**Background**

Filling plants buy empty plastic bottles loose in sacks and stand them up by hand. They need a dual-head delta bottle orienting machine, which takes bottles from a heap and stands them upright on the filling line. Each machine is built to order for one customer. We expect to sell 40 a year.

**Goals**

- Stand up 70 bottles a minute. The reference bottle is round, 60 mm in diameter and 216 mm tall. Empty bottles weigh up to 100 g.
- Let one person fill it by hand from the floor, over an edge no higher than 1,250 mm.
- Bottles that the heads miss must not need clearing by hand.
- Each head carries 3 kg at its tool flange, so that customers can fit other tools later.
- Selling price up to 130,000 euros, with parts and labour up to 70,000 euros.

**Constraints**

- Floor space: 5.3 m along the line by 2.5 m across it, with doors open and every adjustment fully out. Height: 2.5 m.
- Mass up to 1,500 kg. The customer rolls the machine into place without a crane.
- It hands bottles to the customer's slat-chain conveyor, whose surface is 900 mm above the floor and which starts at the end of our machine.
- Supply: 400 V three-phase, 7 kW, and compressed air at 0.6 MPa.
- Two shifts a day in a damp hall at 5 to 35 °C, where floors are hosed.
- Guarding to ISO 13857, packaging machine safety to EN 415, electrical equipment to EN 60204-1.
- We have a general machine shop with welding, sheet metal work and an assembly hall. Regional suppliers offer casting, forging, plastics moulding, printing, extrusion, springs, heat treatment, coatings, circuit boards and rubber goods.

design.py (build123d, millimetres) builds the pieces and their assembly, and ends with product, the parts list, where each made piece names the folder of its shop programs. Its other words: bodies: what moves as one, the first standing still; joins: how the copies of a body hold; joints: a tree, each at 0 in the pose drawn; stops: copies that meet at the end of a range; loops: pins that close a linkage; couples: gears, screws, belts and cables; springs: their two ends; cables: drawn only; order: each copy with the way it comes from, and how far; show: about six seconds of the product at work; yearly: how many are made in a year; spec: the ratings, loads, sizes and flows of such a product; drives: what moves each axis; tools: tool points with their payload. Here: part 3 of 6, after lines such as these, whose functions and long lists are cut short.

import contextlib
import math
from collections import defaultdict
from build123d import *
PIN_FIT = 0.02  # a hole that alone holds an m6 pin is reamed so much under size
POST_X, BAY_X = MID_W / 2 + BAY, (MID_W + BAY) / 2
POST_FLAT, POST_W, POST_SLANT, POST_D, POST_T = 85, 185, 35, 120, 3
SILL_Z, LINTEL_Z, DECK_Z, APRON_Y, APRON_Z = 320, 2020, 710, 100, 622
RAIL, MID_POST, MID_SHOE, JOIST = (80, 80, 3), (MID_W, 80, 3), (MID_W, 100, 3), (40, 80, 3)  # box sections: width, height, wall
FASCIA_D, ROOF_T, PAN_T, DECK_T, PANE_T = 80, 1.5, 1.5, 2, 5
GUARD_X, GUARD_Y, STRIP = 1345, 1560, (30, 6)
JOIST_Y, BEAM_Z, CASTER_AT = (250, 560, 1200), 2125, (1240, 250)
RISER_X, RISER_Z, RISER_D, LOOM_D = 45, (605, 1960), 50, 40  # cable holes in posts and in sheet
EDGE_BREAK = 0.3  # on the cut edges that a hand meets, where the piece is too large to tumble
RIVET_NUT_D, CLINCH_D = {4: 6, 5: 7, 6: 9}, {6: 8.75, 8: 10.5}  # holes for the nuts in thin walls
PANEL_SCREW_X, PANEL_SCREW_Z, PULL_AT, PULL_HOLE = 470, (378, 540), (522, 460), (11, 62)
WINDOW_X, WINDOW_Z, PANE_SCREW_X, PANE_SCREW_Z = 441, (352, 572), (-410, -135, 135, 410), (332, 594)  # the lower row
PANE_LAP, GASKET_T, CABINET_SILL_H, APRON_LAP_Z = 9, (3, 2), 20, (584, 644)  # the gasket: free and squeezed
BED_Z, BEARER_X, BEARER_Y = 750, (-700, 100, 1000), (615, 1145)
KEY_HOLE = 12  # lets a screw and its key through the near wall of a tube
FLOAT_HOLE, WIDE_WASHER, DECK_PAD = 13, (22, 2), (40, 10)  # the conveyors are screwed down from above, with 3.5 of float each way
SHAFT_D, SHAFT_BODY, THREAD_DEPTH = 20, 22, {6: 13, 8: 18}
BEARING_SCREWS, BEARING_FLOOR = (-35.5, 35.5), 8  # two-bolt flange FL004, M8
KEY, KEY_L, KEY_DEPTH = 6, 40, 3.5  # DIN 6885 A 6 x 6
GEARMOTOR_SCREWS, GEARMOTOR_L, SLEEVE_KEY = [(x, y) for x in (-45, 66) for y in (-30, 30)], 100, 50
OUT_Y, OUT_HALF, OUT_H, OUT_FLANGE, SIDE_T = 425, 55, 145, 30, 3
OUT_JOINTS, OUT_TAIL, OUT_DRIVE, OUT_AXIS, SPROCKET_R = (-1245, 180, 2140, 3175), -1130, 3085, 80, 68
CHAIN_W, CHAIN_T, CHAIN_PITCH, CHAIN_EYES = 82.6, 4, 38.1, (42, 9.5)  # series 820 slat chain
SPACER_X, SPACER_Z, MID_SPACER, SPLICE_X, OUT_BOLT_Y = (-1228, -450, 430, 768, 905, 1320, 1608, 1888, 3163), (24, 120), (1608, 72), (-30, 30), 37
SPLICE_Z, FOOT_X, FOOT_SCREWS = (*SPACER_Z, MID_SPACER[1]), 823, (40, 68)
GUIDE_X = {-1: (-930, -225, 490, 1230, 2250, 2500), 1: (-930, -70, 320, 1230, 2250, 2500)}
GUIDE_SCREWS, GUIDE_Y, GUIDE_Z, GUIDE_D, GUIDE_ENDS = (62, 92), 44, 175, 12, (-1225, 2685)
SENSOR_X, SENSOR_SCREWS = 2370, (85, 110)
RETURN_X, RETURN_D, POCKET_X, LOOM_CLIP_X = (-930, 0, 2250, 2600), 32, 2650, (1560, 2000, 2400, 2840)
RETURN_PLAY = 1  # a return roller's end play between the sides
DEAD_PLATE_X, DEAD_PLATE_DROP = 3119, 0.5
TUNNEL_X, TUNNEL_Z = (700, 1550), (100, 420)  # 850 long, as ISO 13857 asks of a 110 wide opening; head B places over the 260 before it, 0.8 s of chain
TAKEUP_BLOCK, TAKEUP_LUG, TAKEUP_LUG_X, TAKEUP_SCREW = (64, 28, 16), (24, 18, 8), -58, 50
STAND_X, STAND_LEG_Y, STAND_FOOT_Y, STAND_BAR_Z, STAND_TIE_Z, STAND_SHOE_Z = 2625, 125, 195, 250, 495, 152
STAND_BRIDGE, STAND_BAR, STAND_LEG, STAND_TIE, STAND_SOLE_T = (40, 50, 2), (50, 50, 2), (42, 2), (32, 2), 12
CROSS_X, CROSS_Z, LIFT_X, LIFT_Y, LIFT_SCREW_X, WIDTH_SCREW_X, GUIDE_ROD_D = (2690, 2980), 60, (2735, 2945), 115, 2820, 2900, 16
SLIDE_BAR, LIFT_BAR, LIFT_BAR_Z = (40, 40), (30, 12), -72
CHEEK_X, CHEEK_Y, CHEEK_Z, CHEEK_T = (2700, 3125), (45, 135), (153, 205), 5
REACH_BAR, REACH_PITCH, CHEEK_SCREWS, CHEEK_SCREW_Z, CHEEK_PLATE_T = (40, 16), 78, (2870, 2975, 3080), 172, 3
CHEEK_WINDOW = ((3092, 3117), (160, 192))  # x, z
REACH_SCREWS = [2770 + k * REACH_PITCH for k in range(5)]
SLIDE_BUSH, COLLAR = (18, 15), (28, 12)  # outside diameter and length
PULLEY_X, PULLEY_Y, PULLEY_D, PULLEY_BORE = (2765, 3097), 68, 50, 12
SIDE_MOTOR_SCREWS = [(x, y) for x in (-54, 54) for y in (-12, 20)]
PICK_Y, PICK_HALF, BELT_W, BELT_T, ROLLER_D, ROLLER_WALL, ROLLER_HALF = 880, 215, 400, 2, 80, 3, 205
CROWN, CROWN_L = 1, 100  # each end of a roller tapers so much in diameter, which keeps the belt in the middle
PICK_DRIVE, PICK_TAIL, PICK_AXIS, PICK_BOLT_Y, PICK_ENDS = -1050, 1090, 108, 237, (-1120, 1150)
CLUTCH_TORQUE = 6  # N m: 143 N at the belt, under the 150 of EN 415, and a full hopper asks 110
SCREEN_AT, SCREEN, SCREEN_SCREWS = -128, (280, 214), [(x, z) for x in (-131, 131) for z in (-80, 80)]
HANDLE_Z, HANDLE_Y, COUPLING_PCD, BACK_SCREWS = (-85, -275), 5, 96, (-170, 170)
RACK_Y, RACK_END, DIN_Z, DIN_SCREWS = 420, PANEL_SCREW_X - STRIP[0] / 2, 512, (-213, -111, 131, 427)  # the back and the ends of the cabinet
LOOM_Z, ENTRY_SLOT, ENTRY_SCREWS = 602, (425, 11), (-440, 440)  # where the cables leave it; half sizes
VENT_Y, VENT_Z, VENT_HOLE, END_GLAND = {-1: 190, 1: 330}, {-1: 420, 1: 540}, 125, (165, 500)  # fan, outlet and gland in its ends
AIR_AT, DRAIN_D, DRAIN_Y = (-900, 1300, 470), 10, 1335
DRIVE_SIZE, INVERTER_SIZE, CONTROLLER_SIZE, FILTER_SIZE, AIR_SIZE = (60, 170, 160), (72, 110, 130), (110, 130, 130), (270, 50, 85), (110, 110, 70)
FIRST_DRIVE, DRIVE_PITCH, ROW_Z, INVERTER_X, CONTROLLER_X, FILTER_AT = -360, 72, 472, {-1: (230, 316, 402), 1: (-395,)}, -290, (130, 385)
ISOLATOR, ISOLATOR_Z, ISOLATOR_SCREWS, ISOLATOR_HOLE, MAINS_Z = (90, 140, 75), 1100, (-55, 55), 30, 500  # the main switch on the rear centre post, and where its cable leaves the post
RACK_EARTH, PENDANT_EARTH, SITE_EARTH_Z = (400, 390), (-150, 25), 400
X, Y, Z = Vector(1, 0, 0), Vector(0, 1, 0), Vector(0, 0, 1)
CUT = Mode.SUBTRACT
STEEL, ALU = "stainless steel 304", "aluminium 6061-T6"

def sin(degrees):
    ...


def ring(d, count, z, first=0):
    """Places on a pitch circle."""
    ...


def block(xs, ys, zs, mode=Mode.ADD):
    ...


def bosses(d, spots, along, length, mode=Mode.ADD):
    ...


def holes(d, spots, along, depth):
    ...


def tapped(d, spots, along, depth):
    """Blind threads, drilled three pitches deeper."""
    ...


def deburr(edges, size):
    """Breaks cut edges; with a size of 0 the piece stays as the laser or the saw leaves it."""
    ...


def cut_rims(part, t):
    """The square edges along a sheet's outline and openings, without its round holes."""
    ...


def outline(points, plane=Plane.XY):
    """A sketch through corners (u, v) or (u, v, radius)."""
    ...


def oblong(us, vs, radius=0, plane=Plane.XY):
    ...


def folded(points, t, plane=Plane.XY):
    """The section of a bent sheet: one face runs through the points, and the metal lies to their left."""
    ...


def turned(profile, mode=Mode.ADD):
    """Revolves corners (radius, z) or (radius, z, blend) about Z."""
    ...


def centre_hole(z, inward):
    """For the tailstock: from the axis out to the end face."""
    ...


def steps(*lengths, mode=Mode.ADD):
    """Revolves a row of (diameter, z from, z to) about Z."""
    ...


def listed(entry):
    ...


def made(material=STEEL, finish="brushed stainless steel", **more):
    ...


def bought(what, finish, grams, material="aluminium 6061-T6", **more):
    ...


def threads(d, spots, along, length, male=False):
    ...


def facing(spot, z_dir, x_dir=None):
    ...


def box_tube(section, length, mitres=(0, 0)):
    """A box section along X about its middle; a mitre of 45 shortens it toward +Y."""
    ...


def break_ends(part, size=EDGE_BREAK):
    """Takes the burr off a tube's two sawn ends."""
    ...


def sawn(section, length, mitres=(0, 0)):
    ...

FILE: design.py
SCREEN_UNIT = "resistive touchscreen 10.4 inch, 24 V 12 W"


@bought(SCREEN_UNIT, "dark grey plastic", 1300, "PC-ABS", threads=threads(4, [(x, z, 0) for x, z in SCREEN_SCREWS], Z, 7))
def make_touchscreen():
    with BuildPart() as part:
        extrude(oblong((-SCREEN[0] / 2, SCREEN[0] / 2), (-SCREEN[1] / 2, SCREEN[1] / 2), 5), 9, dir=Z)
        chamfer(part.edges().group_by(Axis.Z)[-1], 1.5)
        block((-122.5, 122.5), (-93.5, 93.5), (-40, 0))
        block((-109, 109), (-81, 81), (6, 9), CUT)
        holes(4, [(x, z, 0) for x, z in SCREEN_SCREWS], Z, 7)
    return part.part


@bought(SCREEN_UNIT, "#b4bdd2 plastic", 85, "PC")
def make_screen_face():
    with BuildPart() as part:
        block((-108, 108), (-80, 80), (6, 8))
    return part.part


BUTTON_THREAD = threads(22, [(0, 0, 0)], -Z, 16, True)


def button(*head):
    """A 22 mm panel device (IEC 60947-5-1) with its contact block behind."""
    turned([(0, -45), (10, -45), (10, -16), (11, -16), (11, 0), *head, (0, head[-1][1])])


@bought("control on-off switch 24 V 3 A, red knob, 22 mm mounting", "#b3241a plastic", 120, "PA6", threads=BUTTON_THREAD)
def make_control_switch():
    with BuildPart() as part:
        button((29, 0), (27, 24, 5))
        extrude(oblong((-34, 34), (-34, 34), 14), 8, dir=Z)
        extrude(oblong((-6, 6), (-26, 26), 4, Plane.XY.offset(24)), 12, dir=Z)
    return part.part


def selector(grip):
    with BuildPart() as part:
        button((15, 0), (15, 10, 2))
        extrude(oblong((-grip, grip), (-13, 13), grip - 0.2, Plane.XY.offset(10)), 16, dir=Z)
    return part.part


@bought("selector switch 22 mm, 24 V 3 A", "black plastic", 45, "PA6", threads=BUTTON_THREAD)
def make_mode_selector():
    return selector(3.5)


@bought("key switch for reset 22 mm, 24 V 3 A", "black plastic", 60, "PA6", threads=BUTTON_THREAD)
def make_key_switch():
    return selector(1.5)


@bought("lit push button 22 mm, 24 V 3 A", "#3fd68f plastic", 45, "PC", threads=BUTTON_THREAD)
def make_start_button():
    with BuildPart() as part:
        button((15, 0), (15, 9, 2), (11.5, 9), (11.5, 12, 1.5))
    return part.part


@bought("emergency stop button 22 mm, two break contacts, 24 V 3 A", "#b3241a plastic", 60, "PA6", threads=BUTTON_THREAD)
def make_stop_button():
    with BuildPart() as part:
        button((15, 0), (15, 10), (11, 10), (11, 17), (21, 17), (21, 30, 9))
    return part.part


@bought("ring nut M22 x 1", "black plastic", 3, "PA6", threads=threads(22, [(0, 0, 0)], -Z, 7))
def make_button_nut():
    with BuildPart() as part:
        turned([(11, 0), (14.5, 0), (14.5, -7), (11, -7)])
    return part.part


HANDLE_HALF = (HANDLE_Z[0] - HANDLE_Z[1]) / 2


@bought("bow handle 190, M6", "black paint", 190, threads=threads(6, [(0, 0, z) for z in (-HANDLE_HALF, HANDLE_HALF)], X, 14))
def make_pendant_handle():
    h = HANDLE_HALF
    with BuildPart() as part:
        extrude(outline([(0, -h - 9), (58, -h - 9, 4), (58, h + 9, 4), (0, h + 9), (0, h - 9), (40, h - 9, 3), (40, 9 - h, 3), (0, 9 - h)], Plane.XZ), 11, both=True)
        holes(6, [(0, 0, z) for z in (-h, h)], X, 14)
    return part.part


# ---------------------------------------------------------------- electrics, behind the blue panes. z stands out of the rack and y is up
def unit_screws(size, x=0, y=0, z=0):
    return [(x, y + end * (size[1] / 2 + 8), z) for end in (1, -1)]


DRIVE_X = [FIRST_DRIVE + DRIVE_PITCH * k for k in range(8)]
INVERTERS = {bay: [("Inverter", INVERTER_SIZE, x, ROW_Z) for x in places] for bay, places in INVERTER_X.items()}
RACK_UNITS = {-1: [("Wrist drive" if k % 4 == 3 else "Servo drive", DRIVE_SIZE, x, ROW_Z) for k, x in enumerate(DRIVE_X)] + INVERTERS[-1],
              1: [*INVERTERS[1], ("Motion controller", CONTROLLER_SIZE, CONTROLLER_X, ROW_Z), ("Mains filter", FILTER_SIZE, *FILTER_AT)]}
DIN_UNITS = {"Circuit breaker": (54, 84, 70, [98]), "Contactor": (45, 84, 85, [160, 208]), "Safety relay": (23, 100, 110, [58]), "Power supply": (86, 125, 130, [-160]),
             "Plc": (150, 90, 75, [-30]), "Terminal row": (180, 84, 45, [328])}  # width, height, depth, x


CABINET_Z = (SILL_Z + PAN_T, DECK_Z - DECK_T)


def rack_holes(bay):
    return [spot for _, size, x, y in RACK_UNITS[bay] for spot in unit_screws(size, x, y)] + [(x, DIN_Z, 0) for x in DIN_SCREWS if bay > 0] + [(x, LOOM_Z, 0) for x in ENTRY_SCREWS]


def rack(bay):
    """The back and one end of the cabinet, welded to the floor pan and the deck."""
    (low, high), end, joist, vent = CABINET_Z, bay * RACK_END, RACK_Y - JOIST_Y[0], RACK_Y - VENT_Y[bay]
    wall, half = (end, end + bay * DECK_T), VENT_HOLE / 2
    with BuildPart() as part:
        extrude(folded([(end, RACK_Y - APRON_Y - DECK_T - STRIP[1]), (end, 0), (-bay * BAY_X, 0)][::bay], DECK_T, Plane.XZ.offset(-low)), high - low, dir=Y)
        block(wall, (high - JOIST[1] - 0.5, high), (joist - JOIST[0] / 2 - 0.5, joist + JOIST[0] / 2 + 0.5), CUT)
        block(wall, (VENT_Z[bay] - half, VENT_Z[bay] + half), (vent - half, vent + half), CUT)
        extrude(oblong((-ENTRY_SLOT[0], ENTRY_SLOT[0]), (LOOM_Z - ENTRY_SLOT[1], LOOM_Z + ENTRY_SLOT[1]), 5), DECK_T, dir=-Z, mode=CUT)
        holes(RIVET_NUT_D[4], rack_holes(bay), -Z, DECK_T)
        if bay > 0:
            holes(RIVET_NUT_D[5], [(*RACK_EARTH, 0)], -Z, DECK_T)
            holes(LOOM_D + 0.4, [(end, END_GLAND[1], RACK_Y - END_GLAND[0])], X, DECK_T)
    return part.part


@made()
def make_drive_rack():
    return rack(-1)


@made()
def make_control_rack():
    return rack(1)


@made()
def make_cabinet_filler():
    """Shuts the cabinet behind the centre post and the panels' pulls, from one panel strip to the other."""
    (low, high), half, front = CABINET_Z, BAY_X - PANEL_SCREW_X - 10, APRON_Y + DECK_T + STRIP[1]
    with BuildPart() as part:
        extrude(folded([(half, front), (half, front + 18), (-half, front + 18), (-half, front)], DECK_T, Plane.XY.offset(low)), high - low, dir=Z)
    return part.part


def cabinet_bar(half, zs, screw_z):
    """Along the top or the bottom of the cabinet's opening, about its own middle."""
    with BuildPart() as part:
        Box(2 * half, STRIP[1], zs[1] - zs[0])
        holes(4, [(x, -STRIP[1], screw_z - sum(zs) / 2) for x in PANE_SCREW_X], Y, 2 * STRIP[1])
    return part.part


CABINET_SILL_Z = (CABINET_Z[0], CABINET_Z[0] + CABINET_SILL_H)


@made()
def make_apron_lap():
    """Backs the joint between the apron and a lower panel."""
    return cabinet_bar(RACK_END, APRON_LAP_Z, PANE_SCREW_Z[1])


@made()
def make_cabinet_sill():
    """Keeps water on the floor pan out of the cabinet; the panel strips stand on its ends"""
    return cabinet_bar(RACK_END + STRIP[0], CABINET_SILL_Z, PANE_SCREW_Z[0])


@bought("cable entry strip 860 x 36 with foam lips, IP54", "light grey plastic", 260, "PA6")
def make_cable_entry():
    with BuildPart() as part:
        extrude(oblong((-ENTRY_SCREWS[1] - 10, ENTRY_SCREWS[1] + 10), (-18, 18), 4), 10, dir=Z)
        block((-ENTRY_SLOT[0], ENTRY_SLOT[0]), (-8, 8), (0, 10), CUT)
        holes(4.5, [(x, 0, 0) for x in ENTRY_SCREWS], Z, 10)
    return part.part


def vent(depth):
    """z = 0 is the outer face of the wall."""
    half = VENT_HOLE / 2 - 0.1
    with BuildPart() as part:
        extrude(oblong((-74, 74), (-74, 74), 5), 6, dir=Z)
        block((-half, half), (-half, half), (-depth, 0))
        extrude(outline([(-half - 0.7, -DECK_T - 0.05), (half + 0.7, -DECK_T - 0.05), (half, -8), (-half, -8)], Plane.XZ), 20, both=True)
        block((1.5 - half, half - 1.5), (1.5 - half, half - 1.5), (-depth, 2), CUT)
        with BuildSketch(), GridLocations(0, 10, 1, 12):  # louvres, with the mat behind them
            Rectangle(116, 6)
        extrude(amount=6, mode=CUT)
    return part.part


@bought("snap-in filter fan 24 V 6 W, 60 m3/h, IP54, for a 125 cut-out", "light grey plastic", 480, "ABS V0")
def make_filter_fan():
    return vent(55)


@bought("snap-in outlet filter, IP54, for a 125 cut-out", "light grey plastic", 140, "ABS V0")
def make_outlet_filter():
    return vent(18)


AIR_FRAME = facing((*AIR_AT[:2], 0), Y, -X)


@made()
def make_air_bracket():
    """Holds the air unit behind the left rear skirt, outside the cabinet."""
    with BuildPart() as part:
        extrude(folded([(0, AIR_AT[2] + 80), (0, CABINET_Z[0]), (25, CABINET_Z[0])], POST_T, Plane((0, 0, 0), (0, 0, -1), X)), 70, both=True)
        holes(RIVET_NUT_D[4], unit_screws(AIR_SIZE, 0, AIR_AT[2]), -Z, POST_T)
    return part.part


@bought("earth ring terminal M5, toothed, for up to 10 mm2", "brass", 2, "brass C260")
def make_earth_lug():
    with BuildPart() as part:
        extrude(oblong((-5, 5), (-5, 12), 4), 1, dir=Z)
        bosses(6, [(0, 9, 3.2)], Y, 10)
        holes(5.3, [(0, 0, 0)], Z, 1)
    return part.part


def rack_unit(size):
    w, h, d = size
    with BuildPart() as part:
        block((-w / 2, w / 2), (-h / 2 - 14, h / 2 + 14), (0, 2))
        extrude(oblong((-w / 2, w / 2), (-h / 2, h / 2), 3), d, dir=Z)
        block((-w / 4, w / 4), (h / 2 - 30, h / 2 - 12), (d - 1, d), CUT)  # display
        for side, y in ((-1, -h / 3), (-1, 0), (1, -h / 6)):  # keyed sockets: supply, output and signals
            block((side * w / 3, side * w / 12), (y - 14, y + 14), (d, d + 12))
        holes(4.5, unit_screws(size), Z, 2)
    return part.part


@bought("servo drive 750 W 230 V, 5.5 A rated, 17 A peak, with safe torque off and brake output", "dark grey plastic", 1500, "PC-ABS V0")
def make_servo_drive():
    return rack_unit(DRIVE_SIZE)


@bought("servo drive 100 W 230 V, 1.6 A rated, 5.8 A peak, with safe torque off", "dark grey plastic", 1000, "PC-ABS V0")
def make_wrist_drive():
    return rack_unit(DRIVE_SIZE)


@bought("inverter 0.75 kW 400 V 2.2 A", "dark grey plastic", 900, "PC-ABS V0")
def make_inverter():
    return rack_unit(INVERTER_SIZE)


@bought("motion and vision controller 24 V 40 W", "light grey paint", 1600)
def make_motion_controller():
    return rack_unit(CONTROLLER_SIZE)


@bought("mains filter 400 V 25 A", "steel", 1100, "galvanised steel DX51D")
def make_mains_filter():
    return rack_unit(FILTER_SIZE)


@bought("air service unit G1/4: filter with automatic drain, regulator, pressure switch and dump valve 24 V", "light grey plastic", 900)
def make_air_unit():
    return rack_unit(AIR_SIZE)


DIN_SECTION = [(-17.5, 7.5), (-17.5, 6.5), (-13.5, 6.5), (-13.5, 0), (13.5, 0), (13.5, 6.5), (17.5, 6.5), (17.5, 7.5), (12.5, 7.5), (12.5, 1), (-12.5, 1), (-12.5, 7.5)]  # EN 60715 TH 35-7.5


@bought("top-hat rail 35 x 7.5, 660 long", "zinc steel", 220, "galvanised steel DX51D")
def make_din_rail():
    with BuildPart() as part:
        extrude(outline(DIN_SECTION, Plane.YZ.offset(DIN_SCREWS[0] - 10)), DIN_SCREWS[-1] - DIN_SCREWS[0] + 20, dir=X)
        holes(4.5, [(x, 0, 0) for x in DIN_SCREWS], Z, 1)
    return part.part


def din_unit(name):
    w, h, d, _ = DIN_UNITS[name]
    half = [(17.5, 7.5), (17.5, 6.5), (17, 6.5), (17, 2), (h / 2, 2), (h / 2, d - 18), (h / 2 - 20, d - 18), (h / 2 - 20, d)]
    with BuildPart() as part:
        extrude(outline(half + [(-y, z) for y, z in half[::-1]], Plane.YZ), w / 2, both=True)
    return part.part


@bought("circuit breaker 3-pole 400 V 20 A, with rail clip", "light grey plastic", 350, "PA6-GF30 V0")
def make_circuit_breaker():
    return din_unit("Circuit breaker")


@bought("safety contactor 400 V 25 A, coil 24 V, with rail clip", "dark grey plastic", 480, "PA6-GF30 V0")
def make_contactor():
    return din_unit("Contactor")


@bought("two-channel safety relay 24 V with instant and 0.5 s delayed contacts, with rail clip", "yellow plastic", 190, "PA6-GF30 V0")
def make_safety_relay():
    return din_unit("Safety relay")


@bought("power supply 230 V to 24 V 20 A, fused and short-circuit proof, with rail clip", "steel", 1500)
def make_power_supply():
    return din_unit("Power supply")


@bought("PLC 24 V 10 W, 24 inputs and 16 outputs, with rail clip", "dark grey plastic", 550, "PC-ABS V0")
def make_plc():
    return din_unit("Plc")


@bought("terminal blocks 4 mm2 32 A with earth terminals and fuse terminals (3 x 16 A, 4 x 6 A; for 24 V 1 x 6.3 A, 5 x 4 A, 5 x 1 A), with rail clip", "light grey plastic", 400, "PA6-GF30 V0")
def make_terminal_row():
    return din_unit("Terminal row")


def gland_thread(z, length, male, d=25):
    return [{"male": male, "d": d, "pitch": 1.5, "from": [0, 0, z], "to": [0, 0, z - length]}]


def bushing(d, t, closed=False):
    r = d / 2 - 0.1
    mouth = [(r - 1.2, 0), (0, 0), (0, 1.5)] if closed else [(r - 1.2, 1.5, 1)]
    with BuildPart() as part:
        turned([*mouth, (r + 3, 1.5), (r + 3, 0), (r, 0), (r, -t - 0.05), (r + 0.6, -t - 0.05), (r - 0.2, -t - 5), (r - 1.2, -t - 5)])
    return part.part


@bought("snap bushing for a 40 hole in 2 mm sheet", "black plastic", 2, "PA6")
def make_sheet_bushing():
    return bushing(LOOM_D, DECK_T)


@bought("snap-in blanking plug for a 40 hole in sheet up to 2 mm", "light grey plastic", 4, "PA6")
def make_blanking_plug():
    return bushing(LOOM_D, DECK_T, True)


@bought("snap bushing for a 50 hole in a 3 mm wall", "black plastic", 3, "PA6")
def make_post_bushing():
    return bushing(RISER_D, POST_T)


def inlet(*head):
    with BuildPart() as part:
        turned([(7, -11), (12.5, -11), (12.5, 0), (17, 0), (17, 6), *head, (7, head[-1][1])])
    return part.part


@bought("mains inlet plug, 5-pole 400 V 20 A, with M25 bulkhead thread", "black plastic", 30, "PA6", threads=gland_thread(0, 11, True))
def make_mains_inlet():
    return inlet((15, 6), (15, 34), (12, 34), (12, 14))


INLET_SEAT = (0, -ISOLATOR[1] / 2, ISOLATOR[2] / 2)


@bought("enclosed main switch, 4-pole 400 V 25 A, padlockable, IP65, with shrouded terminals and a sealed rear entry", "light grey plastic", 520, "PC V0",
        threads=[{"male": False, "d": 25, "pitch": 1.5, "from": list(INLET_SEAT), "to": list(Vector(INLET_SEAT) + Y * 12)}])
def make_main_switch():
    """The mains inlet screws straight into its box, so that nothing in the machine is live when it is off."""
    w, h, d = ISOLATOR
    with BuildPart() as part:
        extrude(oblong((-w / 2, w / 2), (-h / 2, h / 2), 8), d, dir=Z)
        extrude(oblong((ISOLATOR_SCREWS[0] - 9, ISOLATOR_SCREWS[1] + 9), (-10, 10), 6), 4, dir=Z)
        steps((ISOLATOR_HOLE - 0.5, -6, 0), (56, 0, d + 12))
        extrude(oblong((-6, 6), (-26, 26), 4, Plane.XY.offset(d + 12)), 16, dir=Z)
        holes(ISOLATOR_HOLE - 5, [(0, 0, -6)], Z, 20)
        holes(25, [INLET_SEAT], Y, 12)
        holes(5.5, [(x, 0, 0) for x in ISOLATOR_SCREWS], Z, 4)
    return part.part


@bought("air inlet coupling with M25 bulkhead thread", "stainless steel", 90, STEEL, threads=gland_thread(0, 11, True))
def make_air_inlet():
    return inlet((12, 6), (12, 16), (9, 18), (9, 30))


def lock_ring(d, across):
    with BuildPart() as part:
        with BuildSketch():
            RegularPolygon(across / 2, 6, major_radius=False)
            Circle(d / 2, mode=CUT)
        extrude(amount=-6)
    return part.part


@bought("gland nut M25 x 1.5", "black plastic", 5, "PA6", threads=gland_thread(0, 6, False))
def make_gland_nut():
    return lock_ring(25, 32)


@bought("cable gland M40 x 1.5 with strain relief for up to five cables", "black plastic", 55, "PA6", threads=gland_thread(0, 10, True, LOOM_D))
def make_loom_gland():
    with BuildPart() as part:
        turned([(14, -10), (LOOM_D / 2, -10), (LOOM_D / 2, 0), (25, 0), (25, 7), (22, 7), (22, 12), (25, 12), (25, 36, 8), (14, 36)])
    return part.part


@bought("gland nut M40 x 1.5", "black plastic", 10, "PA6", threads=gland_thread(0, 6, False, LOOM_D))
def make_loom_ring():
    return lock_ring(LOOM_D, 50)


# ---------------------------------------------------------------- parts that the conveyors share. z runs along the shaft.
GEARMOTOR = "worm geared motor 0.37 kW 400 V 1.1 A, 30:1, 20 mm hollow shaft"
CLUTCH_GEARMOTOR = f"{GEARMOTOR}, with built-in slip clutch set to {CLUTCH_TORQUE} Nm"
FLANGE_BEARING = "two-bolt flange bearing unit FL004, thermoplastic with cap, and sealed 20 x 42 insert with clamp collar"
DRIVE_NUT = {-1: 8, 1: 6}  # the bearing's screws in a front side, and the gearmotor's in a rear side
ENCODER_SCREWS = (-26, 26)
MOTOR_AXIS, MOTOR_BOX = (25, 82), (-95, -190)  # x, z of the motor; x, y of the lid of its terminal box


@bought(GEARMOTOR, "grey paint", 9200, threads=threads(4, [(x, 0, GEARMOTOR_L) for x in ENCODER_SCREWS], -Z, 8))
def make_gearmotor():
    x, z = MOTOR_AXIS
    with BuildPart() as part:
        extrude(oblong((-55, 76), (-40, 40), 8), 8, dir=Z)
        extrude(oblong((-37, 58), (-62, 45), 14, Plane.XY.offset(8)), GEARMOTOR_L - 8, dir=Z)
        for d, start, length in ((84, -58, 34), (136, -92, 14), (122, -106, 144), (140, -250, 50)):
            bosses(d, [(x, start, z)], -Y, length)
        fillet(part.edges().group_by(Axis.Y)[0], 14)
        with BuildSketch(Plane((x, -106, z), X, -Y)):  # cooling fins
            with PolarLocations(63, 24):
                Rectangle(11, 4)
        extrude(amount=144)
        block((MOTOR_BOX[0], -30), (MOTOR_BOX[1] - 42, MOTOR_BOX[1] + 42), (z - 40, z + 40))
        steps((30.1, 0, 6), (36.1, 6, GEARMOTOR_L - 6), (30.1, GEARMOTOR_L - 6, GEARMOTOR_L), mode=CUT)
        holes(6.6, [(*spot, 0) for spot in GEARMOTOR_SCREWS], Z, 8)
        holes(4, [(x, 0, GEARMOTOR_L) for x in ENCODER_SCREWS], -Z, 8)
    return part.part


@bought(GEARMOTOR, "steel", 480, "steel C45")
def make_gearmotor_sleeve():
    with BuildPart() as part:
        steps((30, 1, 6.05), (36, 6.05, GEARMOTOR_L - 6.05), (30, GEARMOTOR_L - 6.05, GEARMOTOR_L - 1))
        holes(SHAFT_D, [(0, 0, 0)], Z, GEARMOTOR_L)
        block((0, 12.8), (-KEY / 2, KEY / 2), (0, GEARMOTOR_L), CUT)
    return part.part


@bought(CLUTCH_GEARMOTOR, "grey paint", 9400)
def make_clutch_gearmotor():
    return make_gearmotor()


@bought(CLUTCH_GEARMOTOR, "steel", 480, "steel C45")
def make_clutch_sleeve():
    return make_gearmotor_sleeve()


@bought(FLANGE_BEARING, "black plastic", 190, "PA6-GF30")
def make_bearing_housing():
    with BuildPart() as part:
        with BuildSketch():
            SlotOverall(96, 74)
        extrude(amount=20)
        fillet(part.edges().group_by(Axis.Z)[-1], 5)
        turned([(0, 20), (27, 20), (27, 27, 5), (0, 27)])
        steps((34, 0, 2.95), (42.1, 2.95, 17.05), (34, 17.05, 23), mode=CUT)
        holes(9, [(x, 0, 0) for x in BEARING_SCREWS], Z, BEARING_FLOOR)
        holes(14, [(x, 0, BEARING_FLOOR) for x in BEARING_SCREWS], Z, 20)
    return part.part


@bought(FLANGE_BEARING, "steel", 110, "bearing steel 100Cr6")
def make_bearing_insert():
    with BuildPart() as part:
        turned([(SHAFT_D / 2, 3), (21, 3), (21, 17), (SHAFT_D / 2, 17)])
    return part.part


@bought("parallel key DIN 6885 A 6 x 6 x 40", "stainless steel", 11, STEEL)
def make_key():
    with BuildPart() as part:
        with BuildSketch(Plane.YZ.offset(-KEY_DEPTH)):
            SlotOverall(KEY_L, KEY, rotation=90)
        extrude(amount=KEY)
    return part.part


def shaft_profile(half):
    front, rear, r = -half - 19, half + GEARMOTOR_L - 4, SHAFT_D / 2
    return [(r - 1, front), (r - 0.01, front + 1), (r - 0.01, -half - 3), (SHAFT_BODY / 2, -half - 3), (SHAFT_BODY / 2, half + 1), (r - 0.01, half + 1), (r - 0.01, rear - 1), (r - 1, rear)]


def drive_shaft(half, keys):
    """A slip fit in the bearing and in the gearmotor, with a shoulder against each; keys: (z, diameter there)."""
    profile = shaft_profile(half)
    with BuildPart() as part:
        turned([(0, profile[0][1]), *profile, *centre_hole(profile[-1][1], -1)[::-1]])
        for z, d in keys:
            with BuildSketch(Plane.YZ.offset(d / 2 - KEY_DEPTH)), Locations((0, z)):
                SlotOverall(KEY_L, KEY, rotation=90)
            extrude(amount=KEY, mode=CUT)
    return part.part


ROLLER_KEYS, SPROCKET_KEYS = [(PICK_HALF + SLEEVE_KEY, SHAFT_D)], [(0, SHAFT_BODY), (OUT_HALF + SLEEVE_KEY, SHAFT_D)]


@made()
def make_roller_shaft():
    return drive_shaft(PICK_HALF, ROLLER_KEYS)


@made()
def make_sprocket_shaft():
    return drive_shaft(OUT_HALF, SPROCKET_KEYS)


END_LIP, END_L, END_R = 3, 20, (ROLLER_D - CROWN) / 2
ROLLER_END_PROFILE = [(ROLLER_D / 2 - ROLLER_WALL - 1, -END_L), (ROLLER_D / 2 - ROLLER_WALL - 0.1, 1 - END_L), (ROLLER_D / 2 - ROLLER_WALL - 0.1, -END_LIP), (END_R, -END_LIP), (END_R, -0.5), (END_R - 0.5, 0)]


@made()
def make_roller_tube():
    with BuildPart() as part:
        end = ROLLER_HALF - END_LIP
        half = [(ROLLER_D / 2 - ROLLER_WALL, end), (END_R, end), (ROLLER_D / 2, end - CROWN_L)]
        turned(half + [(r, -z) for r, z in half[::-1]])
    return part.part


@made()
def make_roller_end():
    with BuildPart() as part:
        turned([(SHAFT_BODY / 2 + 0.05, -END_L), *ROLLER_END_PROFILE, (SHAFT_BODY / 2 + 0.05, 0)])
    return part.part


IDLER_SEAT = [(21.5, 0), (20.99, -0.5), (20.99, -12), (18, -12), (18, -END_L)]  # for a 6004


@made()
def make_idler_end():
    with BuildPart() as part:
        turned(ROLLER_END_PROFILE + IDLER_SEAT)
    return part.part


AXLE_HALF = PICK_HALF - SIDE_T
AXLE_END = [(12.5, ROLLER_HALF - 12), (10.005, ROLLER_HALF - 12), (10.005, AXLE_HALF - 1), (9, AXLE_HALF)]


@made()
def make_idler_axle():
    with BuildPart() as part:
        turned([(0, -AXLE_HALF), *[(r, -z) for r, z in AXLE_END[::-1]], *AXLE_END, (0, AXLE_HALF)])
        for end in (1, -1):
            tapped(8, [(0, 0, end * AXLE_HALF)], -Z * end, THREAD_DEPTH[8])
    return part.part


@listed({"bought": "BEARING 6004"})
def make_inner_ring():
    with BuildPart() as part:
        turned([(10, 0), (13.5, 0), (13.5, 12), (10, 12)])
    return part.part


@listed({"bought": "BEARING 6004"})
def make_outer_ring():
    with BuildPart() as part:
        turned([(13.55, 0), (21, 0), (21, 12), (13.55, 12)])
    return part.part


@made(ALU, "black anodised aluminium")
def make_takeup_plate():
    """Covers the slot in which the chain's tail axle is drawn back by hand and clamped."""
    with BuildPart() as part:
        extrude(oblong((-34, 34), (-14, 14), 3), 6, dir=Z)
        holes(9, [(0, 0, 0)], Z, 6)
    return part.part


@made(ALU, "black anodised aluminium")
def make_takeup_block():
    """A jack screw in the lug pushes it back with a belt's tail axle, to 0.3% of stretch, anywhere in the slot's 17.5 each way; the axle's screw then clamps it"""
    with BuildPart() as part:
        Box(*TAKEUP_BLOCK)
        holes(9, [(0, 0, -TAKEUP_BLOCK[2])], Z, 2 * TAKEUP_BLOCK[2])
    return part.part


@made()
def make_takeup_lug():
    w, h, t = TAKEUP_LUG
    with BuildPart() as part:
        extrude(outline([(-w / 2, 0), (w / 2, 0), (w / 2, h, 6), (-w / 2, h, 6)], Plane.YZ), t, dir=X)
        holes(6, [(0, 0, TAKEUP_BLOCK[2] / 2)], X, t)
    return part.part


def endless(length, radius, t, width):
    """A belt round two wheels, from x = 0 to length."""
    with BuildSketch() as band:
        with Locations((length / 2, 0)):
            SlotCenterToCenter(length, 2 * (radius + t))
            SlotCenterToCenter(length, 2 * radius, mode=CUT)
    extrude(band.sketch, width / 2, both=True)


def cut_slot(x, z, length, width, plane=Plane.XZ):
    extrude(oblong((x - length / 2, x + length / 2), (z - width / 2, z + width / 2), width / 2, plane), 300, both=True, mode=CUT)


def tapped_bar(d, length, thread):
    with BuildPart() as part:
        Cylinder(d / 2, length)
        for end in (1, -1):
            tapped(thread, [(0, 0, end * length / 2)], -Z * end, THREAD_DEPTH[thread])
    return part.part


# ---------------------------------------------------------------- outfeed. y = 0 is its middle, z = 0 its underside.
OUT_INNER = OUT_HALF - SIDE_T
OUT_RUN = (OUT_TAIL + 85, OUT_DRIVE - 85)  # where the chain lies on the wear strips


SPACERS = [(x, z) for x in SPACER_X for z in SPACER_Z] + [(x, SPACER_Z[0]) for x in RETURN_X] + [MID_SPACER]
ROLLER_X = sorted([*SPACER_X[1:-1], *RETURN_X])  # the chain returns over a roller on each of these lower spacers
TUNNEL_SCREWS = [(x, SPACER_Z[1]) for x in SPACER_X if TUNNEL_X[0] < x < TUNNEL_X[1]]


def outfeed_nuts(section, side):
    """Where clinch nuts stand: (thread, x, z) in the web, and x in the lower flange."""
    x0, x1 = OUT_JOINTS[section:section + 2]
    drive = [(OUT_DRIVE + x, OUT_AXIS) for x in BEARING_SCREWS] if side < 0 else [(OUT_DRIVE - x, OUT_AXIS + z) for x, z in GEARMOTOR_SCREWS]
    web = [(6, x, z) for x in GUIDE_X[side] for z in GUIDE_SCREWS] + [(6, FOOT_X, z) for z in FOOT_SCREWS if side < 0] + [(DRIVE_NUT[side], x, z) for x, z in drive]
    return [(d, x, z) for d, x, z in web if x0 < x < x1], [x for x in (*BEARER_X, STAND_X) if x0 < x < x1]

def outfeed_side(section, side, edge_break):
    x0, x1 = OUT_JOINTS[section:section + 2]
    plan = [(side * (OUT_HALF - OUT_FLANGE), 0), (side * OUT_HALF, 0), (side * OUT_HALF, OUT_H), (side * (OUT_HALF - OUT_FLANGE), OUT_H)]
    web = [(6.6, x, z) for x, z in SPACERS + [(joint + dx, z) for joint in OUT_JOINTS[1:3] for dx in SPLICE_X for z in SPLICE_Z]]
    in_web, in_flange = outfeed_nuts(section, side)
    web += [(CLINCH_D[d], x, z) for d, x, z in in_web] + [(GUIDE_ROD_D + 0.3, x, CROSS_Z) for x in CROSS_X]
    web += [(SHAFT_BODY + (2 if side < 0 else 6), OUT_DRIVE, OUT_AXIS), (13, WIDTH_SCREW_X, CROSS_Z)] + [(RIVET_NUT_D[4], SENSOR_X, z) for z in SENSOR_SCREWS if side < 0]
    with BuildPart() as part:
        extrude(folded(plan[::side], SIDE_T, Plane.YZ), x1 - x0, dir=X)
        for d in sorted({d for d, x, _ in web if x0 < x < x1}):
            holes(d, [(x - x0, 0, z) for size, x, z in web if size == d and x0 < x < x1], Y * side, OUT_HALF)
        holes(CLINCH_D[6], [(x - x0, side * OUT_BOLT_Y, 0) for x in in_flange], Z, SIDE_T)
        if section != 1:  # the top flange ends where the chain wraps its wheel
            block((0, OUT_RUN[0] - x0) if section == 0 else (OUT_RUN[1] - x0, x1 - x0), (-OUT_HALF, OUT_HALF), (OUT_H - 12, OUT_H), CUT)
        if section == 0:
            cut_slot(OUT_TAIL - x0, OUT_AXIS, 44, 9)
        if section == 2:  # the lower flange ends where the chain's slack hangs
            block((POCKET_X - x0, x1 - x0), (-OUT_HALF, OUT_HALF), (0, 10), CUT)
            block((POCKET_X - x0 + 4, x1 - x0), (side * OUT_INNER, side * OUT_HALF), (0, 10))
        deburr(cut_rims(part, SIDE_T), edge_break)
    return part.part


@made()
def make_front_tail_side(edge_break=EDGE_BREAK):
    return outfeed_side(0, -1, edge_break)


@made()
def make_rear_tail_side(edge_break=EDGE_BREAK):
    return outfeed_side(0, 1, edge_break)


@made()
def make_front_middle_side(edge_break=EDGE_BREAK):
    return outfeed_side(1, -1, edge_break)


@made()
def make_rear_middle_side(edge_break=EDGE_BREAK):
    return outfeed_side(1, 1, edge_break)


@made()
def make_front_drive_side(edge_break=EDGE_BREAK):
    return outfeed_side(2, -1, edge_break)


@made()
def make_rear_drive_side(edge_break=EDGE_BREAK):
    return outfeed_side(2, 1, edge_break)


@made()
def make_splice_plate():
    with BuildPart() as part:
        extrude(oblong((-50, 50), (SPACER_Z[0] - 14, SPACER_Z[1] + 14), 5, Plane.XZ), 3, both=True)
        holes(6, [(x, -3, z) for x in SPLICE_X for z in SPLICE_Z], Y, 6)
    return part.part


SPACER_D = 16


@made()
def make_outfeed_spacer():
    return tapped_bar(SPACER_D, 2 * OUT_INNER, 6)


@made()
def make_tail_axle():
    return tapped_bar(SHAFT_D, 2 * OUT_INNER, 8)


@bought("grooved idler wheel for series 820 slat chain, size 21, bore 20", "black plastic", 520, "PA6")
def make_chain_idler():
    groove = CHAIN_EYES[0] / 2 + 1
    with BuildPart() as part:
        steps((36, 0.3 - OUT_INNER, -30), (2 * SPROCKET_R, -30, -groove), (2 * (SPROCKET_R - CHAIN_EYES[1] - 1), -groove, groove), (2 * SPROCKET_R, groove, 30), (36, 30, OUT_INNER - 0.3))
        holes(SHAFT_D + 0.2, [(0, 0, -OUT_HALF)], Z, 2 * OUT_HALF)
    return part.part


@bought("sprocket for series 820 slat chain, 21 teeth, bore 22 with keyway and M6 brass insert", "black plastic", 480, "PA6", threads=threads(6, [(-19, 0, 32)], X, 8))
def make_chain_sprocket():
    with BuildPart() as part:
        steps((38, -38, -26), (2 * SPROCKET_R, -26, 26), (38, 26, 38))
        holes(14, ring(CHAIN_PITCH / sin(360 / 21), 21, -21), Z, 42)
        holes(SHAFT_BODY, [(0, 0, -40)], Z, 80)
        block((0, SHAFT_BODY / 2 + 2.8), (-KEY / 2, KEY / 2), (-40, 40), CUT)
        holes(6, [(0, 0, 32)], -X, 20)
    return part.part


def wrapped(wheels, out):
    """What a band encloses that runs clockwise round wheels (x, y, radius), that far outside them; a wheel with a negative radius lies outside the band."""
    centres, radii, runs = [Vector(x, y) for x, y, _ in wheels], [r + out for _, _, r in wheels], []
    for a, b, ra, rb in zip(centres, centres[1:] + centres[:1], radii, radii[1:] + radii[:1]):
        normal = (b - a).normalized().rotate(Axis.Z, math.degrees(math.acos((ra - rb) / (b - a).length)))
        runs.append((a + normal * ra, b + normal * rb))
    return Face(Wire([edge for (a, b), (c, _) in zip(runs, runs[1:] + runs[:1]) for edge in (Edge.make_line(a, b), Edge.make_tangent_arc(b, b - a, c))]))


def chain_wheels():
    """From the tail axle: the two wheels, then the rollers of the return with a sag in each long span."""
    length, roller, curve = OUT_DRIVE - OUT_TAIL, SPACER_Z[0] - OUT_AXIS, 500
    xs, top = [x - OUT_TAIL for x in ROLLER_X[::-1]], roller + RETURN_D / 2 + CHAIN_T
    wheels = [(0, 0, SPROCKET_R), (length, 0, SPROCKET_R), ((length + xs[0]) / 2, curve - SPROCKET_R + 2, curve)]
    for x, following in zip(xs, xs[1:] + xs[-1:]):
        wheels.append((x, roller, -RETURN_D / 2 - CHAIN_T))
        if x - following > 200:
            wheels.append(((x + following) / 2, top - (x - following) / 40 + curve, curve))
    return wheels


@bought("slat chain series 820, acetal, 82.6 wide, 38.1 pitch, 232 links", "#b9b4a4 plastic", 7400, "acetal (POM)")
def make_slat_chain():
    length, wheels = OUT_DRIVE - OUT_TAIL, chain_wheels()
    slats, eyes = wrapped(wheels, CHAIN_T) - wrapped(wheels, 0), wrapped(wheels, 0) - wrapped(wheels, -CHAIN_EYES[1])
    with BuildPart() as part:
        extrude(eyes, CHAIN_EYES[0] / 2, both=True)
        block((length - 45, length + 2 * SPROCKET_R), (-2 * SPROCKET_R, 2 * SPROCKET_R), (-CHAIN_W, CHAIN_W), CUT)
        extrude(slats, CHAIN_W / 2, both=True)
        with Locations((length / 2, SPROCKET_R + CHAIN_T)), GridLocations(CHAIN_PITCH, 0, int(length / CHAIN_PITCH), 1):
            Box(2, CHAIN_T, CHAIN_W, mode=CUT)
    return part.part


@bought("clip-on wear strip, UHMW polyethylene, for a 3 mm flange", "#4f8c80 plastic", 480, "HDPE")
def make_wear_strip():
    with BuildPart() as part:
        extrude(outline([(-3, 3), (17, 3), (17, 0), (0, 0), (0, -SIDE_T), (6, -SIDE_T), (6, -SIDE_T - 2), (-3, -SIDE_T - 2)], Plane.YZ), (OUT_RUN[1] - OUT_RUN[0]) / 2, both=True)
    return part.part


@bought("return roller 32 x 103 for slat chain, bore 16", "black plastic", 65, "HDPE")
def make_return_roller():
    half = OUT_INNER - RETURN_PLAY / 2
    with BuildPart() as part:
        steps((24, -half, -44), (RETURN_D, -44, 44), (24, 44, half))
        holes(SPACER_D + 0.2, [(0, 0, -OUT_HALF)], Z, 2 * OUT_HALF)
    return part.part


@made()
def make_dead_plate():
    """Carries the bottles from the chain to the end of the frame, and shuts the sprocket in"""
    top, end = OUT_AXIS + SPROCKET_R + CHAIN_T - DEAD_PLATE_DROP, SPACER_X[-1] + SPACER_D / 2 + DECK_T
    with BuildPart() as part:
        extrude(folded([(end, 0), (end, top), (DEAD_PLATE_X, top)], DECK_T, Plane.XZ), OUT_INNER - 0.5, both=True)
    return part.part


@made("PET", "clear")
def make_outfeed_tunnel():
    """Bent hot. It keeps an arm from reaching head B along the outfeed"""
    (x0, x1), (low, high) = TUNNEL_X, TUNNEL_Z
    with BuildPart() as part:
        extrude(folded([(-OUT_HALF, low), (-OUT_HALF, high), (OUT_HALF, high), (OUT_HALF, low)], PANE_T, Plane.YZ.offset(x0)), x1 - x0, dir=X)
        holes(10, [(x, -2 * OUT_HALF, z) for x, z in TUNNEL_SCREWS], Y, 4 * OUT_HALF)
        for x in GUIDE_X[1]:
            if x0 < x < x1:
                extrude(oblong((x - 24, x + 24), (0, GUIDE_Z + 12), 6, Plane.XZ), 2 * OUT_HALF, both=True, mode=CUT)
    return part.part


@bought("side foot for a conveyor, 24 x 120", "black plastic", 45, "PA6-GF30")
def make_side_foot():
    """y runs outward from the side."""
    sole = DECK_Z - BED_Z
    with BuildPart() as part:
        extrude(outline([(0, sole), (30, sole), (30, sole + 8, 3), (10, sole + 20, 10), (10, FOOT_SCREWS[1] + 12, 4), (0, FOOT_SCREWS[1] + 12)], Plane.YZ), 12, both=True)
        holes(6.6, [(0, 0, z) for z in FOOT_SCREWS], Y, 10)
    return part.part


@bought("self-adhesive cable clamp 36 x 12", "black plastic", 6, "PA6")
def make_loom_clip():
    """Grips the cables on the rear side of the outfeed"""
    with BuildPart() as part:
        extrude(outline([(0, 2), (16, 2, 3), (16, 42, 3), (0, 42)], Plane.YZ), 12, both=True)
        extrude(oblong((3.5, 14), (4, 39.5), 2, Plane.YZ), 12, both=True, mode=CUT)
    return part.part


GUIDE_BRACKET = "guide rail bracket with star knob, 12 mm pin and rail clip"


@bought(GUIDE_BRACKET, "black plastic", 190, "PA6-GF30")
def make_guide_bracket():
    """y runs outward from the side."""
    with BuildPart() as part:
        extrude(outline([(0, 48), (16, 48, 4), (58, 135, 20), (58, GUIDE_Z + 22, 6), (20, GUIDE_Z + 22, 6), (20, 140, 10), (0, 122)], Plane.YZ), 22, both=True)
        bosses(16, [(0, 39, GUIDE_Z + 22)], Z, 14)
        with BuildSketch(Plane.XY.offset(GUIDE_Z + 36)):
            with Locations((0, 39)):
                Circle(26)
                with PolarLocations(31, 6):
                    Circle(10, mode=CUT)
        extrude(amount=16)
        holes(GUIDE_D, [(0, 0, GUIDE_Z)], Y, 60)
        holes(6.6, [(0, 0, z) for z in GUIDE_SCREWS], Y, 10)
        extrude(oblong((-6.5, 6.5), (GUIDE_SCREWS[0] - 6.5, GUIDE_SCREWS[1] + 6.5), 6.5, Plane.XZ.offset(-10)), 50, dir=Y, mode=CUT)
    return part.part


@bought(GUIDE_BRACKET, "stainless steel", 90, STEEL)
def make_guide_pin():
    rail = GUIDE_Y - OUT_HALF
    with BuildPart() as part:
        bosses(GUIDE_D, [(0, rail + 10, GUIDE_Z)], Y, 72)
        block((-10, 10), (rail - 2.5, rail + 12), (GUIDE_Z - 9, GUIDE_Z + 9))
        holes(GUIDE_D, [(-10, rail, GUIDE_Z)], X, 20)
    return part.part


@made(finish="polished stainless steel")
def make_guide_rail():
    with BuildPart() as part:
        Cylinder(GUIDE_D / 2, GUIDE_ENDS[1] - GUIDE_ENDS[0])
    return part.part


@bought("photoelectric queue sensor 24 V on its bracket", "black plastic", 90, "PBT-GF30")
def make_queue_sensor():
    with BuildPart() as part:
        block((-10, 10), (0, 2), (SENSOR_SCREWS[0] - 10, GUIDE_Z + 12))
        block((-10, 10), (0, 32), (GUIDE_Z + 12, GUIDE_Z + 36))
        holes(4.5, [(0, 0, z) for z in SENSOR_SCREWS], Y, 2)
    return part.part


@made()
def make_stand_bridge(edge_break=EDGE_BREAK):
    with BuildPart() as part:
        box_tube(STAND_BRIDGE, 2 * STAND_LEG_Y + 6, (45, 45))
        break_ends(part, edge_break)
        for d, toward in ((6.6, Y), (KEY_HOLE, -Y)):
            holes(d, [(side * OUT_BOLT_Y, 0, 0) for side in (1, -1)], toward, STAND_BRIDGE[0])
    return part.part


STAND_LEG_Z = (STAND_BAR_Z + STAND_BAR[0] / 2, BED_Z - STAND_BRIDGE[0])


def round_tube(section, length):
    Cylinder(section[0] / 2, length)
    Cylinder(section[0] / 2 - section[1], length, mode=CUT)


@made(finish="polished stainless steel")
def make_stand_leg():
    with BuildPart() as part:
        round_tube(STAND_LEG, STAND_LEG_Z[1] - STAND_LEG_Z[0])
        holes(STAND_TIE[0], [(0, 0, STAND_TIE_Z - sum(STAND_LEG_Z) / 2)], X, STAND_LEG[0])
    return part.part


@made(finish="polished stainless steel")
def make_stand_tie():
    with BuildPart() as part:
        round_tube(STAND_TIE, 2 * STAND_LEG_Y - 16)
    return part.part


@made()
def make_stand_bar():
    return sawn(STAND_BAR, 2 * STAND_FOOT_Y, (45, 45))


@made()
def make_stand_shoe():
    return sawn(STAND_BAR, STAND_BAR_Z - STAND_SHOE_Z, (0, 45))


@made(threads=threads(12, [(0, 0, 0)], -Z, STAND_SOLE_T))
def make_stand_sole():
    h = STAND_BAR[0] / 2
    with BuildPart() as part:
        extrude(oblong((-h, h), (-h, h), 4), STAND_SOLE_T, dir=-Z)
        holes(12, [(0, 0, 0)], -Z, STAND_SOLE_T)
    return part.part


@bought("levelling foot 110, M12 x 160, polyamide base", "black plastic", 260, "PA6-GF30", threads=threads(12, [(0, 0, 60)], Z, 120, True))
def make_stand_foot():
    with BuildPart() as part:
        turned([(0, 0), (55, 0), (55, 14, 6), (18, 36, 12), (10, 42), (10, 56), (6, 58), (6, 180), (0, 180)])
    return part.part


# ---------------------------------------------------------------- side-belt transfer at the end of the outfeed; x as on the outfeed
CROSS_L, CROSS_MID = 2 * LIFT_Y + 100, sum(CROSS_X) / 2
SLIDE_L, LIFT_BAR_L = CROSS_X[1] - CROSS_X[0] + 40, LIFT_X[1] - LIFT_X[0] + 60


@made(finish="polished stainless steel")
def make_cross_rod():
    """It floats in its holes until the slide bars have lined it up; its collars are then set against the sides."""
    r, end = GUIDE_ROD_D / 2, CROSS_L / 2
    with BuildPart() as part:
        turned([(0, -end), (r - 1, -end), (r, 1 - end), (r, end - 1), (r - 1, end), (0, end)])
    return part.part


@bought("slit clamp collar 16 x 28 x 12 with its M3 screw", "stainless steel", 38, STEEL)
def make_rod_collar():
    with BuildPart() as part:
        turned([(GUIDE_ROD_D / 2, 0), (COLLAR[0] / 2, 0), (COLLAR[0] / 2, COLLAR[1]), (GUIDE_ROD_D / 2, COLLAR[1])])
    return part.part


@bought("dry-running polymer bush 16 x 18 x 15", "dark grey plastic", 1.2, "PA6-GF30")
def make_slide_bush():
    bore, outside = GUIDE_ROD_D / 2 + 0.06, SLIDE_BUSH[0] / 2 + 0.03
    with BuildPart() as part:
        turned([(bore, 0), (outside, 0), (outside, -SLIDE_BUSH[1]), (bore, -SLIDE_BUSH[1])])
    return part.part


@made(ALU, "dark grey anodised aluminium")
def make_slide_bar():
    half = SLIDE_BAR[0] / 2
    with BuildPart() as part:
        Box(SLIDE_L, *SLIDE_BAR)
        chamfer(part.faces().filter_by(Axis.X).edges(), EDGE_BREAK)
        holes(SLIDE_BUSH[0], [(x - CROSS_MID, -half, 0) for x in CROSS_X], Y, 2 * half)
        holes(SLIDE_BUSH[0], [(x - CROSS_MID, 0, -half) for x in LIFT_X], Z, 2 * half)
        holes(12, [(LIFT_SCREW_X - CROSS_MID, 0, -half)], Z, 2 * half)
        holes(12, [(WIDTH_SCREW_X - CROSS_MID, -half, 0)], Y, 2 * half)
    return part.part


REACH_Z, REACH_FLOOR = CHEEK_Z[0] - REACH_BAR[1] / 2, 7
LIFT_ROD_Z = (LIFT_BAR_Z + LIFT_BAR[1] / 2, CHEEK_Z[0] - REACH_BAR[1])


@made(ALU, "dark grey anodised aluminium")
def make_reach_bar():
    """The cheek lies on it. Drawn in for transport; on site it is set out by up to three holes, 234, so that the belts reach over the next conveyor."""
    w, h = REACH_BAR
    with BuildPart() as part:
        block(CHEEK_X, (-w / 2, w / 2), (-h / 2, h / 2))
        holes(9, [(x, 0, -h / 2) for x in LIFT_X], Z, h)
        holes(14, [(x, 0, REACH_FLOOR - h / 2) for x in LIFT_X], Z, h)
        for side in (1, -1):
            tapped(5, [(x, side * w / 2, 0) for x in REACH_SCREWS], -Y * side, 12)
    return part.part


@made(ALU, "dark grey anodised aluminium")
def make_cheek_plate(edge_break=EDGE_BREAK):
    with BuildPart() as part:
        extrude(oblong(CHEEK_X, (LIFT_ROD_Z[1], CHEEK_Z[1]), 3, Plane.XZ), CHEEK_PLATE_T / 2, both=True)
        extrude(oblong(*CHEEK_WINDOW, 2, Plane.XZ), CHEEK_PLATE_T, both=True, mode=CUT)
        holes(5.5, [(x, -CHEEK_PLATE_T, REACH_Z) for x in REACH_SCREWS] + [(x, -CHEEK_PLATE_T, CHEEK_SCREW_Z) for x in CHEEK_SCREWS], Y, 2 * CHEEK_PLATE_T)
        deburr(cut_rims(part, CHEEK_PLATE_T), edge_break)
    return part.part


@made(finish="polished stainless steel")
def make_lift_rod():
    return tapped_bar(GUIDE_ROD_D, LIFT_ROD_Z[1] - LIFT_ROD_Z[0], 8)


@made(ALU, "dark grey anodised aluminium")
def make_lift_bar():
    with BuildPart() as part:
        Box(LIFT_BAR_L, *LIFT_BAR)
        holes(9, [(x - sum(LIFT_X) / 2, 0, -LIFT_BAR[1]) for x in LIFT_X], Z, 2 * LIFT_BAR[1])
        holes(13, [(LIFT_SCREW_X - sum(LIFT_X) / 2, 0, -LIFT_BAR[1])], Z, 2 * LIFT_BAR[1])
    return part.part


@bought("star knob 56 with M12 x 170 stud", "black plastic", 190, STEEL, threads=threads(12, [(0, 0, 0)], Z, 170, True))
def make_height_knob():
    with BuildPart() as part:
        with BuildSketch(Plane.XY.offset(-30)):
            Circle(28)
            with PolarLocations(34, 6):
                Circle(11, mode=CUT)
        extrude(amount=16)
        steps((24, -14, 0), (12, 0, 170))
    return part.part


@bought("handwheel 100, tapped M12", "black plastic", 150, "bakelite", threads=threads(12, [(0, 0, 0)], Z, 25))
def make_handwheel():
    with BuildPart() as part:
        turned([(6, 0), (15, 0), (15, 14), (38, 16), (38, 11, 2), (52, 11, 6), (52, 28, 6), (38, 28, 2), (38, 23), (15, 21), (15, 25), (6, 25)])
        holes(19, ring(53, 5, 0), Z, 30)
    return part.part


WIDTH_SCREW_L = 160


@listed({"bought": "ROD M12x160", "finish": "stainless steel", "material": STEEL})
def make_width_screw():
    with BuildPart() as part:
        turned([(0, 0), (5.4, 0), (6, -0.6), (6, 0.6 - WIDTH_SCREW_L), (5.4, -WIDTH_SCREW_L), (0, -WIDTH_SCREW_L)])
    return part.part


def cheek_section(side):
    """A channel, open toward the bottles."""
    (y0, y1), (z0, z1), t = CHEEK_Y, CHEEK_Z, CHEEK_T
    return [(side * y, z) for y, z in ((y0, z0), (y1, z0), (y1, z1), (y0, z1), (y0, z1 - t), (y1 - t, z1 - t), (y1 - t, z0 + t), (y0, z0 + t))]


def belt_cheek(side):
    (z0, z1), t = CHEEK_Z, CHEEK_T
    with BuildPart() as part:
        extrude(outline(cheek_section(side), Plane.YZ), CHEEK_X[1] - CHEEK_X[0], dir=X)
        chamfer(part.faces().filter_by(Axis.X).edges(), EDGE_BREAK)
        holes(5, [(x - CHEEK_X[0], side * CHEEK_Y[1], CHEEK_SCREW_Z) for x in CHEEK_SCREWS], -Y * side, t)
        holes(14, [(PULLEY_X[0] - CHEEK_X[0], side * PULLEY_Y, z1)], -Z, t)
        holes(PULLEY_BORE - PIN_FIT, [(PULLEY_X[1] - CHEEK_X[0], side * PULLEY_Y, z0)], Z, z1 - z0)
        holes(5, [(PULLEY_X[0] + x - CHEEK_X[0], side * (PULLEY_Y + y), z1) for x, y in SIDE_MOTOR_SCREWS], -Z, t)
    return part.part


@made("aluminium 6063-T6", "dark grey anodised aluminium")
def make_front_cheek():
    return belt_cheek(-1)


@made("aluminium 6063-T6", "dark grey anodised aluminium")
def make_rear_cheek():
    return belt_cheek(1)


PULLEY_HALF = (CHEEK_Z[1] - CHEEK_Z[0]) / 2 - CHEEK_T - 0.3
PULLEY_PROFILE = [(PULLEY_D / 2 - 0.5, -PULLEY_HALF), (PULLEY_D / 2, 0.5 - PULLEY_HALF), (PULLEY_D / 2, PULLEY_HALF - 0.5), (PULLEY_D / 2 - 0.5, PULLEY_HALF)]
IDLER_BORE = PULLEY_BORE + 0.15


@made(ALU, "clear anodised aluminium")
def make_drive_pulley():
    with BuildPart() as part:
        turned([(PULLEY_BORE / 2, -PULLEY_HALF), *PULLEY_PROFILE, (PULLEY_BORE / 2, PULLEY_HALF)])
        holes(6, [(0, 0, 0)], -Y, PULLEY_D)
    return part.part


@made("acetal (POM)", "white plastic")
def make_idler_pulley():
    with BuildPart() as part:
        turned([(IDLER_BORE / 2, -PULLEY_HALF), *PULLEY_PROFILE, (IDLER_BORE / 2, PULLEY_HALF)])
    return part.part


@bought("elastic side belt, weldable polyurethane, 36 x 3, 800 long", "grey rubber", 110, "TPU")
def make_side_belt():
    with BuildPart() as part:
        endless(PULLEY_X[1] - PULLEY_X[0], PULLEY_D / 2, 3, 36)
    return part.part


SIDE_MOTOR = "right-angle geared motor 60 W 400 V 0.2 A, 12:1, 12 mm shaft with flat"
SIDE_MOTOR_Z = 155


@bought(SIDE_MOTOR, "black paint", 4300)
def make_rear_side_motor():
    """y runs outward from the pulley, z up from the cheek."""
    with BuildPart() as part:
        extrude(oblong((-63, 63), (-23, 67), 5), 10, dir=Z)
        extrude(oblong((-36, 36), (-23, 50), 8), 28, dir=Z)
        extrude(oblong((-46, 46), (-23, 67), 6, Plane.XY.offset(28)), 48, dir=Z)
        extrude(oblong((-44, 44), (76, 204), 12, Plane.XZ.offset(23)), 72, dir=Y)
        bosses(92, [(0, 49, SIDE_MOTOR_Z)], Y, 80)
        fillet(part.edges().group_by(Axis.Y)[-1], 12)
        block((-88, -40), (55, 110), (SIDE_MOTOR_Z - 65, SIDE_MOTOR_Z + 5))
        extrude(outline([(-44, 190), (-16, 190), (-18, 228, 12), (-42, 228, 12)], Plane.XZ.offset(23)), 10, dir=Y)  # torque lug
        holes(9, [(-30, -23, 216)], Y, 10)
        extrude(oblong((-36, 8), (36, 56), 2, Plane.XZ.offset(-67)), 0.8, dir=Y)  # rating plate
        steps((12.1, 0, 10), (20.1, 10, 40), mode=CUT)
        holes(5.5, [(x, y, 0) for x, y in SIDE_MOTOR_SCREWS], Z, 10)
    return part.part


@bought(SIDE_MOTOR, "black paint", 4300)
def make_front_side_motor():
    return mirror(make_rear_side_motor(), Plane.XZ)


@bought(SIDE_MOTOR, "steel", 150, "steel C45")
def make_side_motor_shaft():
    with BuildPart() as part:
        steps((PULLEY_BORE - 0.02, -44, 10.05), (20, 10.05, 39.95))
        block((-6, 6), (-6, -5), (-44, -12), CUT)
    return part.part


# ---------------------------------------------------------------- pick belt; y = 0 is its middle, z = 0 its underside
PICK_END, PICK_LIP, PICK_WALL, PICK_SCREEN, SCREEN_X, DROP_X = 165, 195, 265, 510, (-910, 450), 880


def pick_nuts(side):
    """(x, z) of the clinch nuts for the bearing or the gearmotor."""
    return [(PICK_DRIVE, PICK_AXIS + z) for z in BEARING_SCREWS] if side < 0 else [(PICK_DRIVE - y, PICK_AXIS - x) for x, y in GEARMOTOR_SCREWS]


def pick_side(side):
    x0, x1 = PICK_ENDS
    with BuildPart() as part:
        extrude(folded([(side * AXLE_HALF, 40), (side * AXLE_HALF, 0), (side * (PICK_BOLT_Y + 18), 0)][::side], SIDE_T, Plane.YZ.offset(x0)), x1 - x0, dir=X)
        crest = [(DROP_X, PICK_WALL, 10), (DROP_X, PICK_LIP, 10), (x0, PICK_LIP, 5)] if side < 0 else \
            [(SCREEN_X[1], PICK_WALL, 10), (SCREEN_X[1], PICK_SCREEN, 20), (SCREEN_X[0], PICK_SCREEN, 20), (SCREEN_X[0], PICK_WALL, 10), (x0, PICK_WALL, 10)]
        extrude(outline([(x0, 40), (x1, 40), (x1, PICK_END), (x1 - PICK_WALL + PICK_END, PICK_WALL, 10), *crest], Plane.XZ.offset(-side * AXLE_HALF)), SIDE_T, dir=Y * side)
        cut_slot(x0, PICK_AXIS, 2 * (PICK_DRIVE - x0) + SHAFT_BODY + 2, SHAFT_BODY + 2)
        cut_slot(PICK_TAIL, PICK_AXIS, 44, 9)
        holes(CLINCH_D[DRIVE_NUT[side]], [(x, 0, z) for x, z in pick_nuts(side)], Y * side, PICK_HALF)
        holes(FLOAT_HOLE, [(x, side * PICK_BOLT_Y, 0) for x in BEARER_X], Z, SIDE_T)
    return part.part


@made()
def make_front_pick_side():
    return pick_side(-1)


@made()
def make_rear_pick_side():
    return pick_side(1)


def belt_bed(length):
    """From x = 65 to length - 65; z = 0 is the axis of the rollers."""
    top = ROLLER_D / 2
    with BuildPart() as part:
        extrude(folded([(AXLE_HALF, top - 30), (AXLE_HALF, top), (-AXLE_HALF, top), (-AXLE_HALF, top - 30)], DECK_T, Plane.YZ.offset(65)), length - 130, dir=X)
    return part.part


@made()
def make_pick_bed():
    return belt_bed(PICK_TAIL - PICK_DRIVE)


@bought("conveyor belt, polyurethane on polyester fabric, 400 x 2, 4525 long, with pinned lacing", "#4f8c80 rubber", 4200, "TPU")
def make_pick_belt():
    with BuildPart() as part:
        endless(PICK_TAIL - PICK_DRIVE, ROLLER_D / 2, BELT_T, BELT_W)
    return part.part


@bought("magnetic on-axis encoder 24 V, 4096 counts", "black plastic", 80, "PBT-GF30")
def make_belt_encoder():
    with BuildPart() as part:
        extrude(oblong((-32, 32), (-12, 12), 8), 4, dir=Z)
        bosses(40, [(0, 0, 0)], Z, 24)
        holes(4.5, [(x, 0, 0) for x in ENCODER_SCREWS], Z, 4)
    return part.part
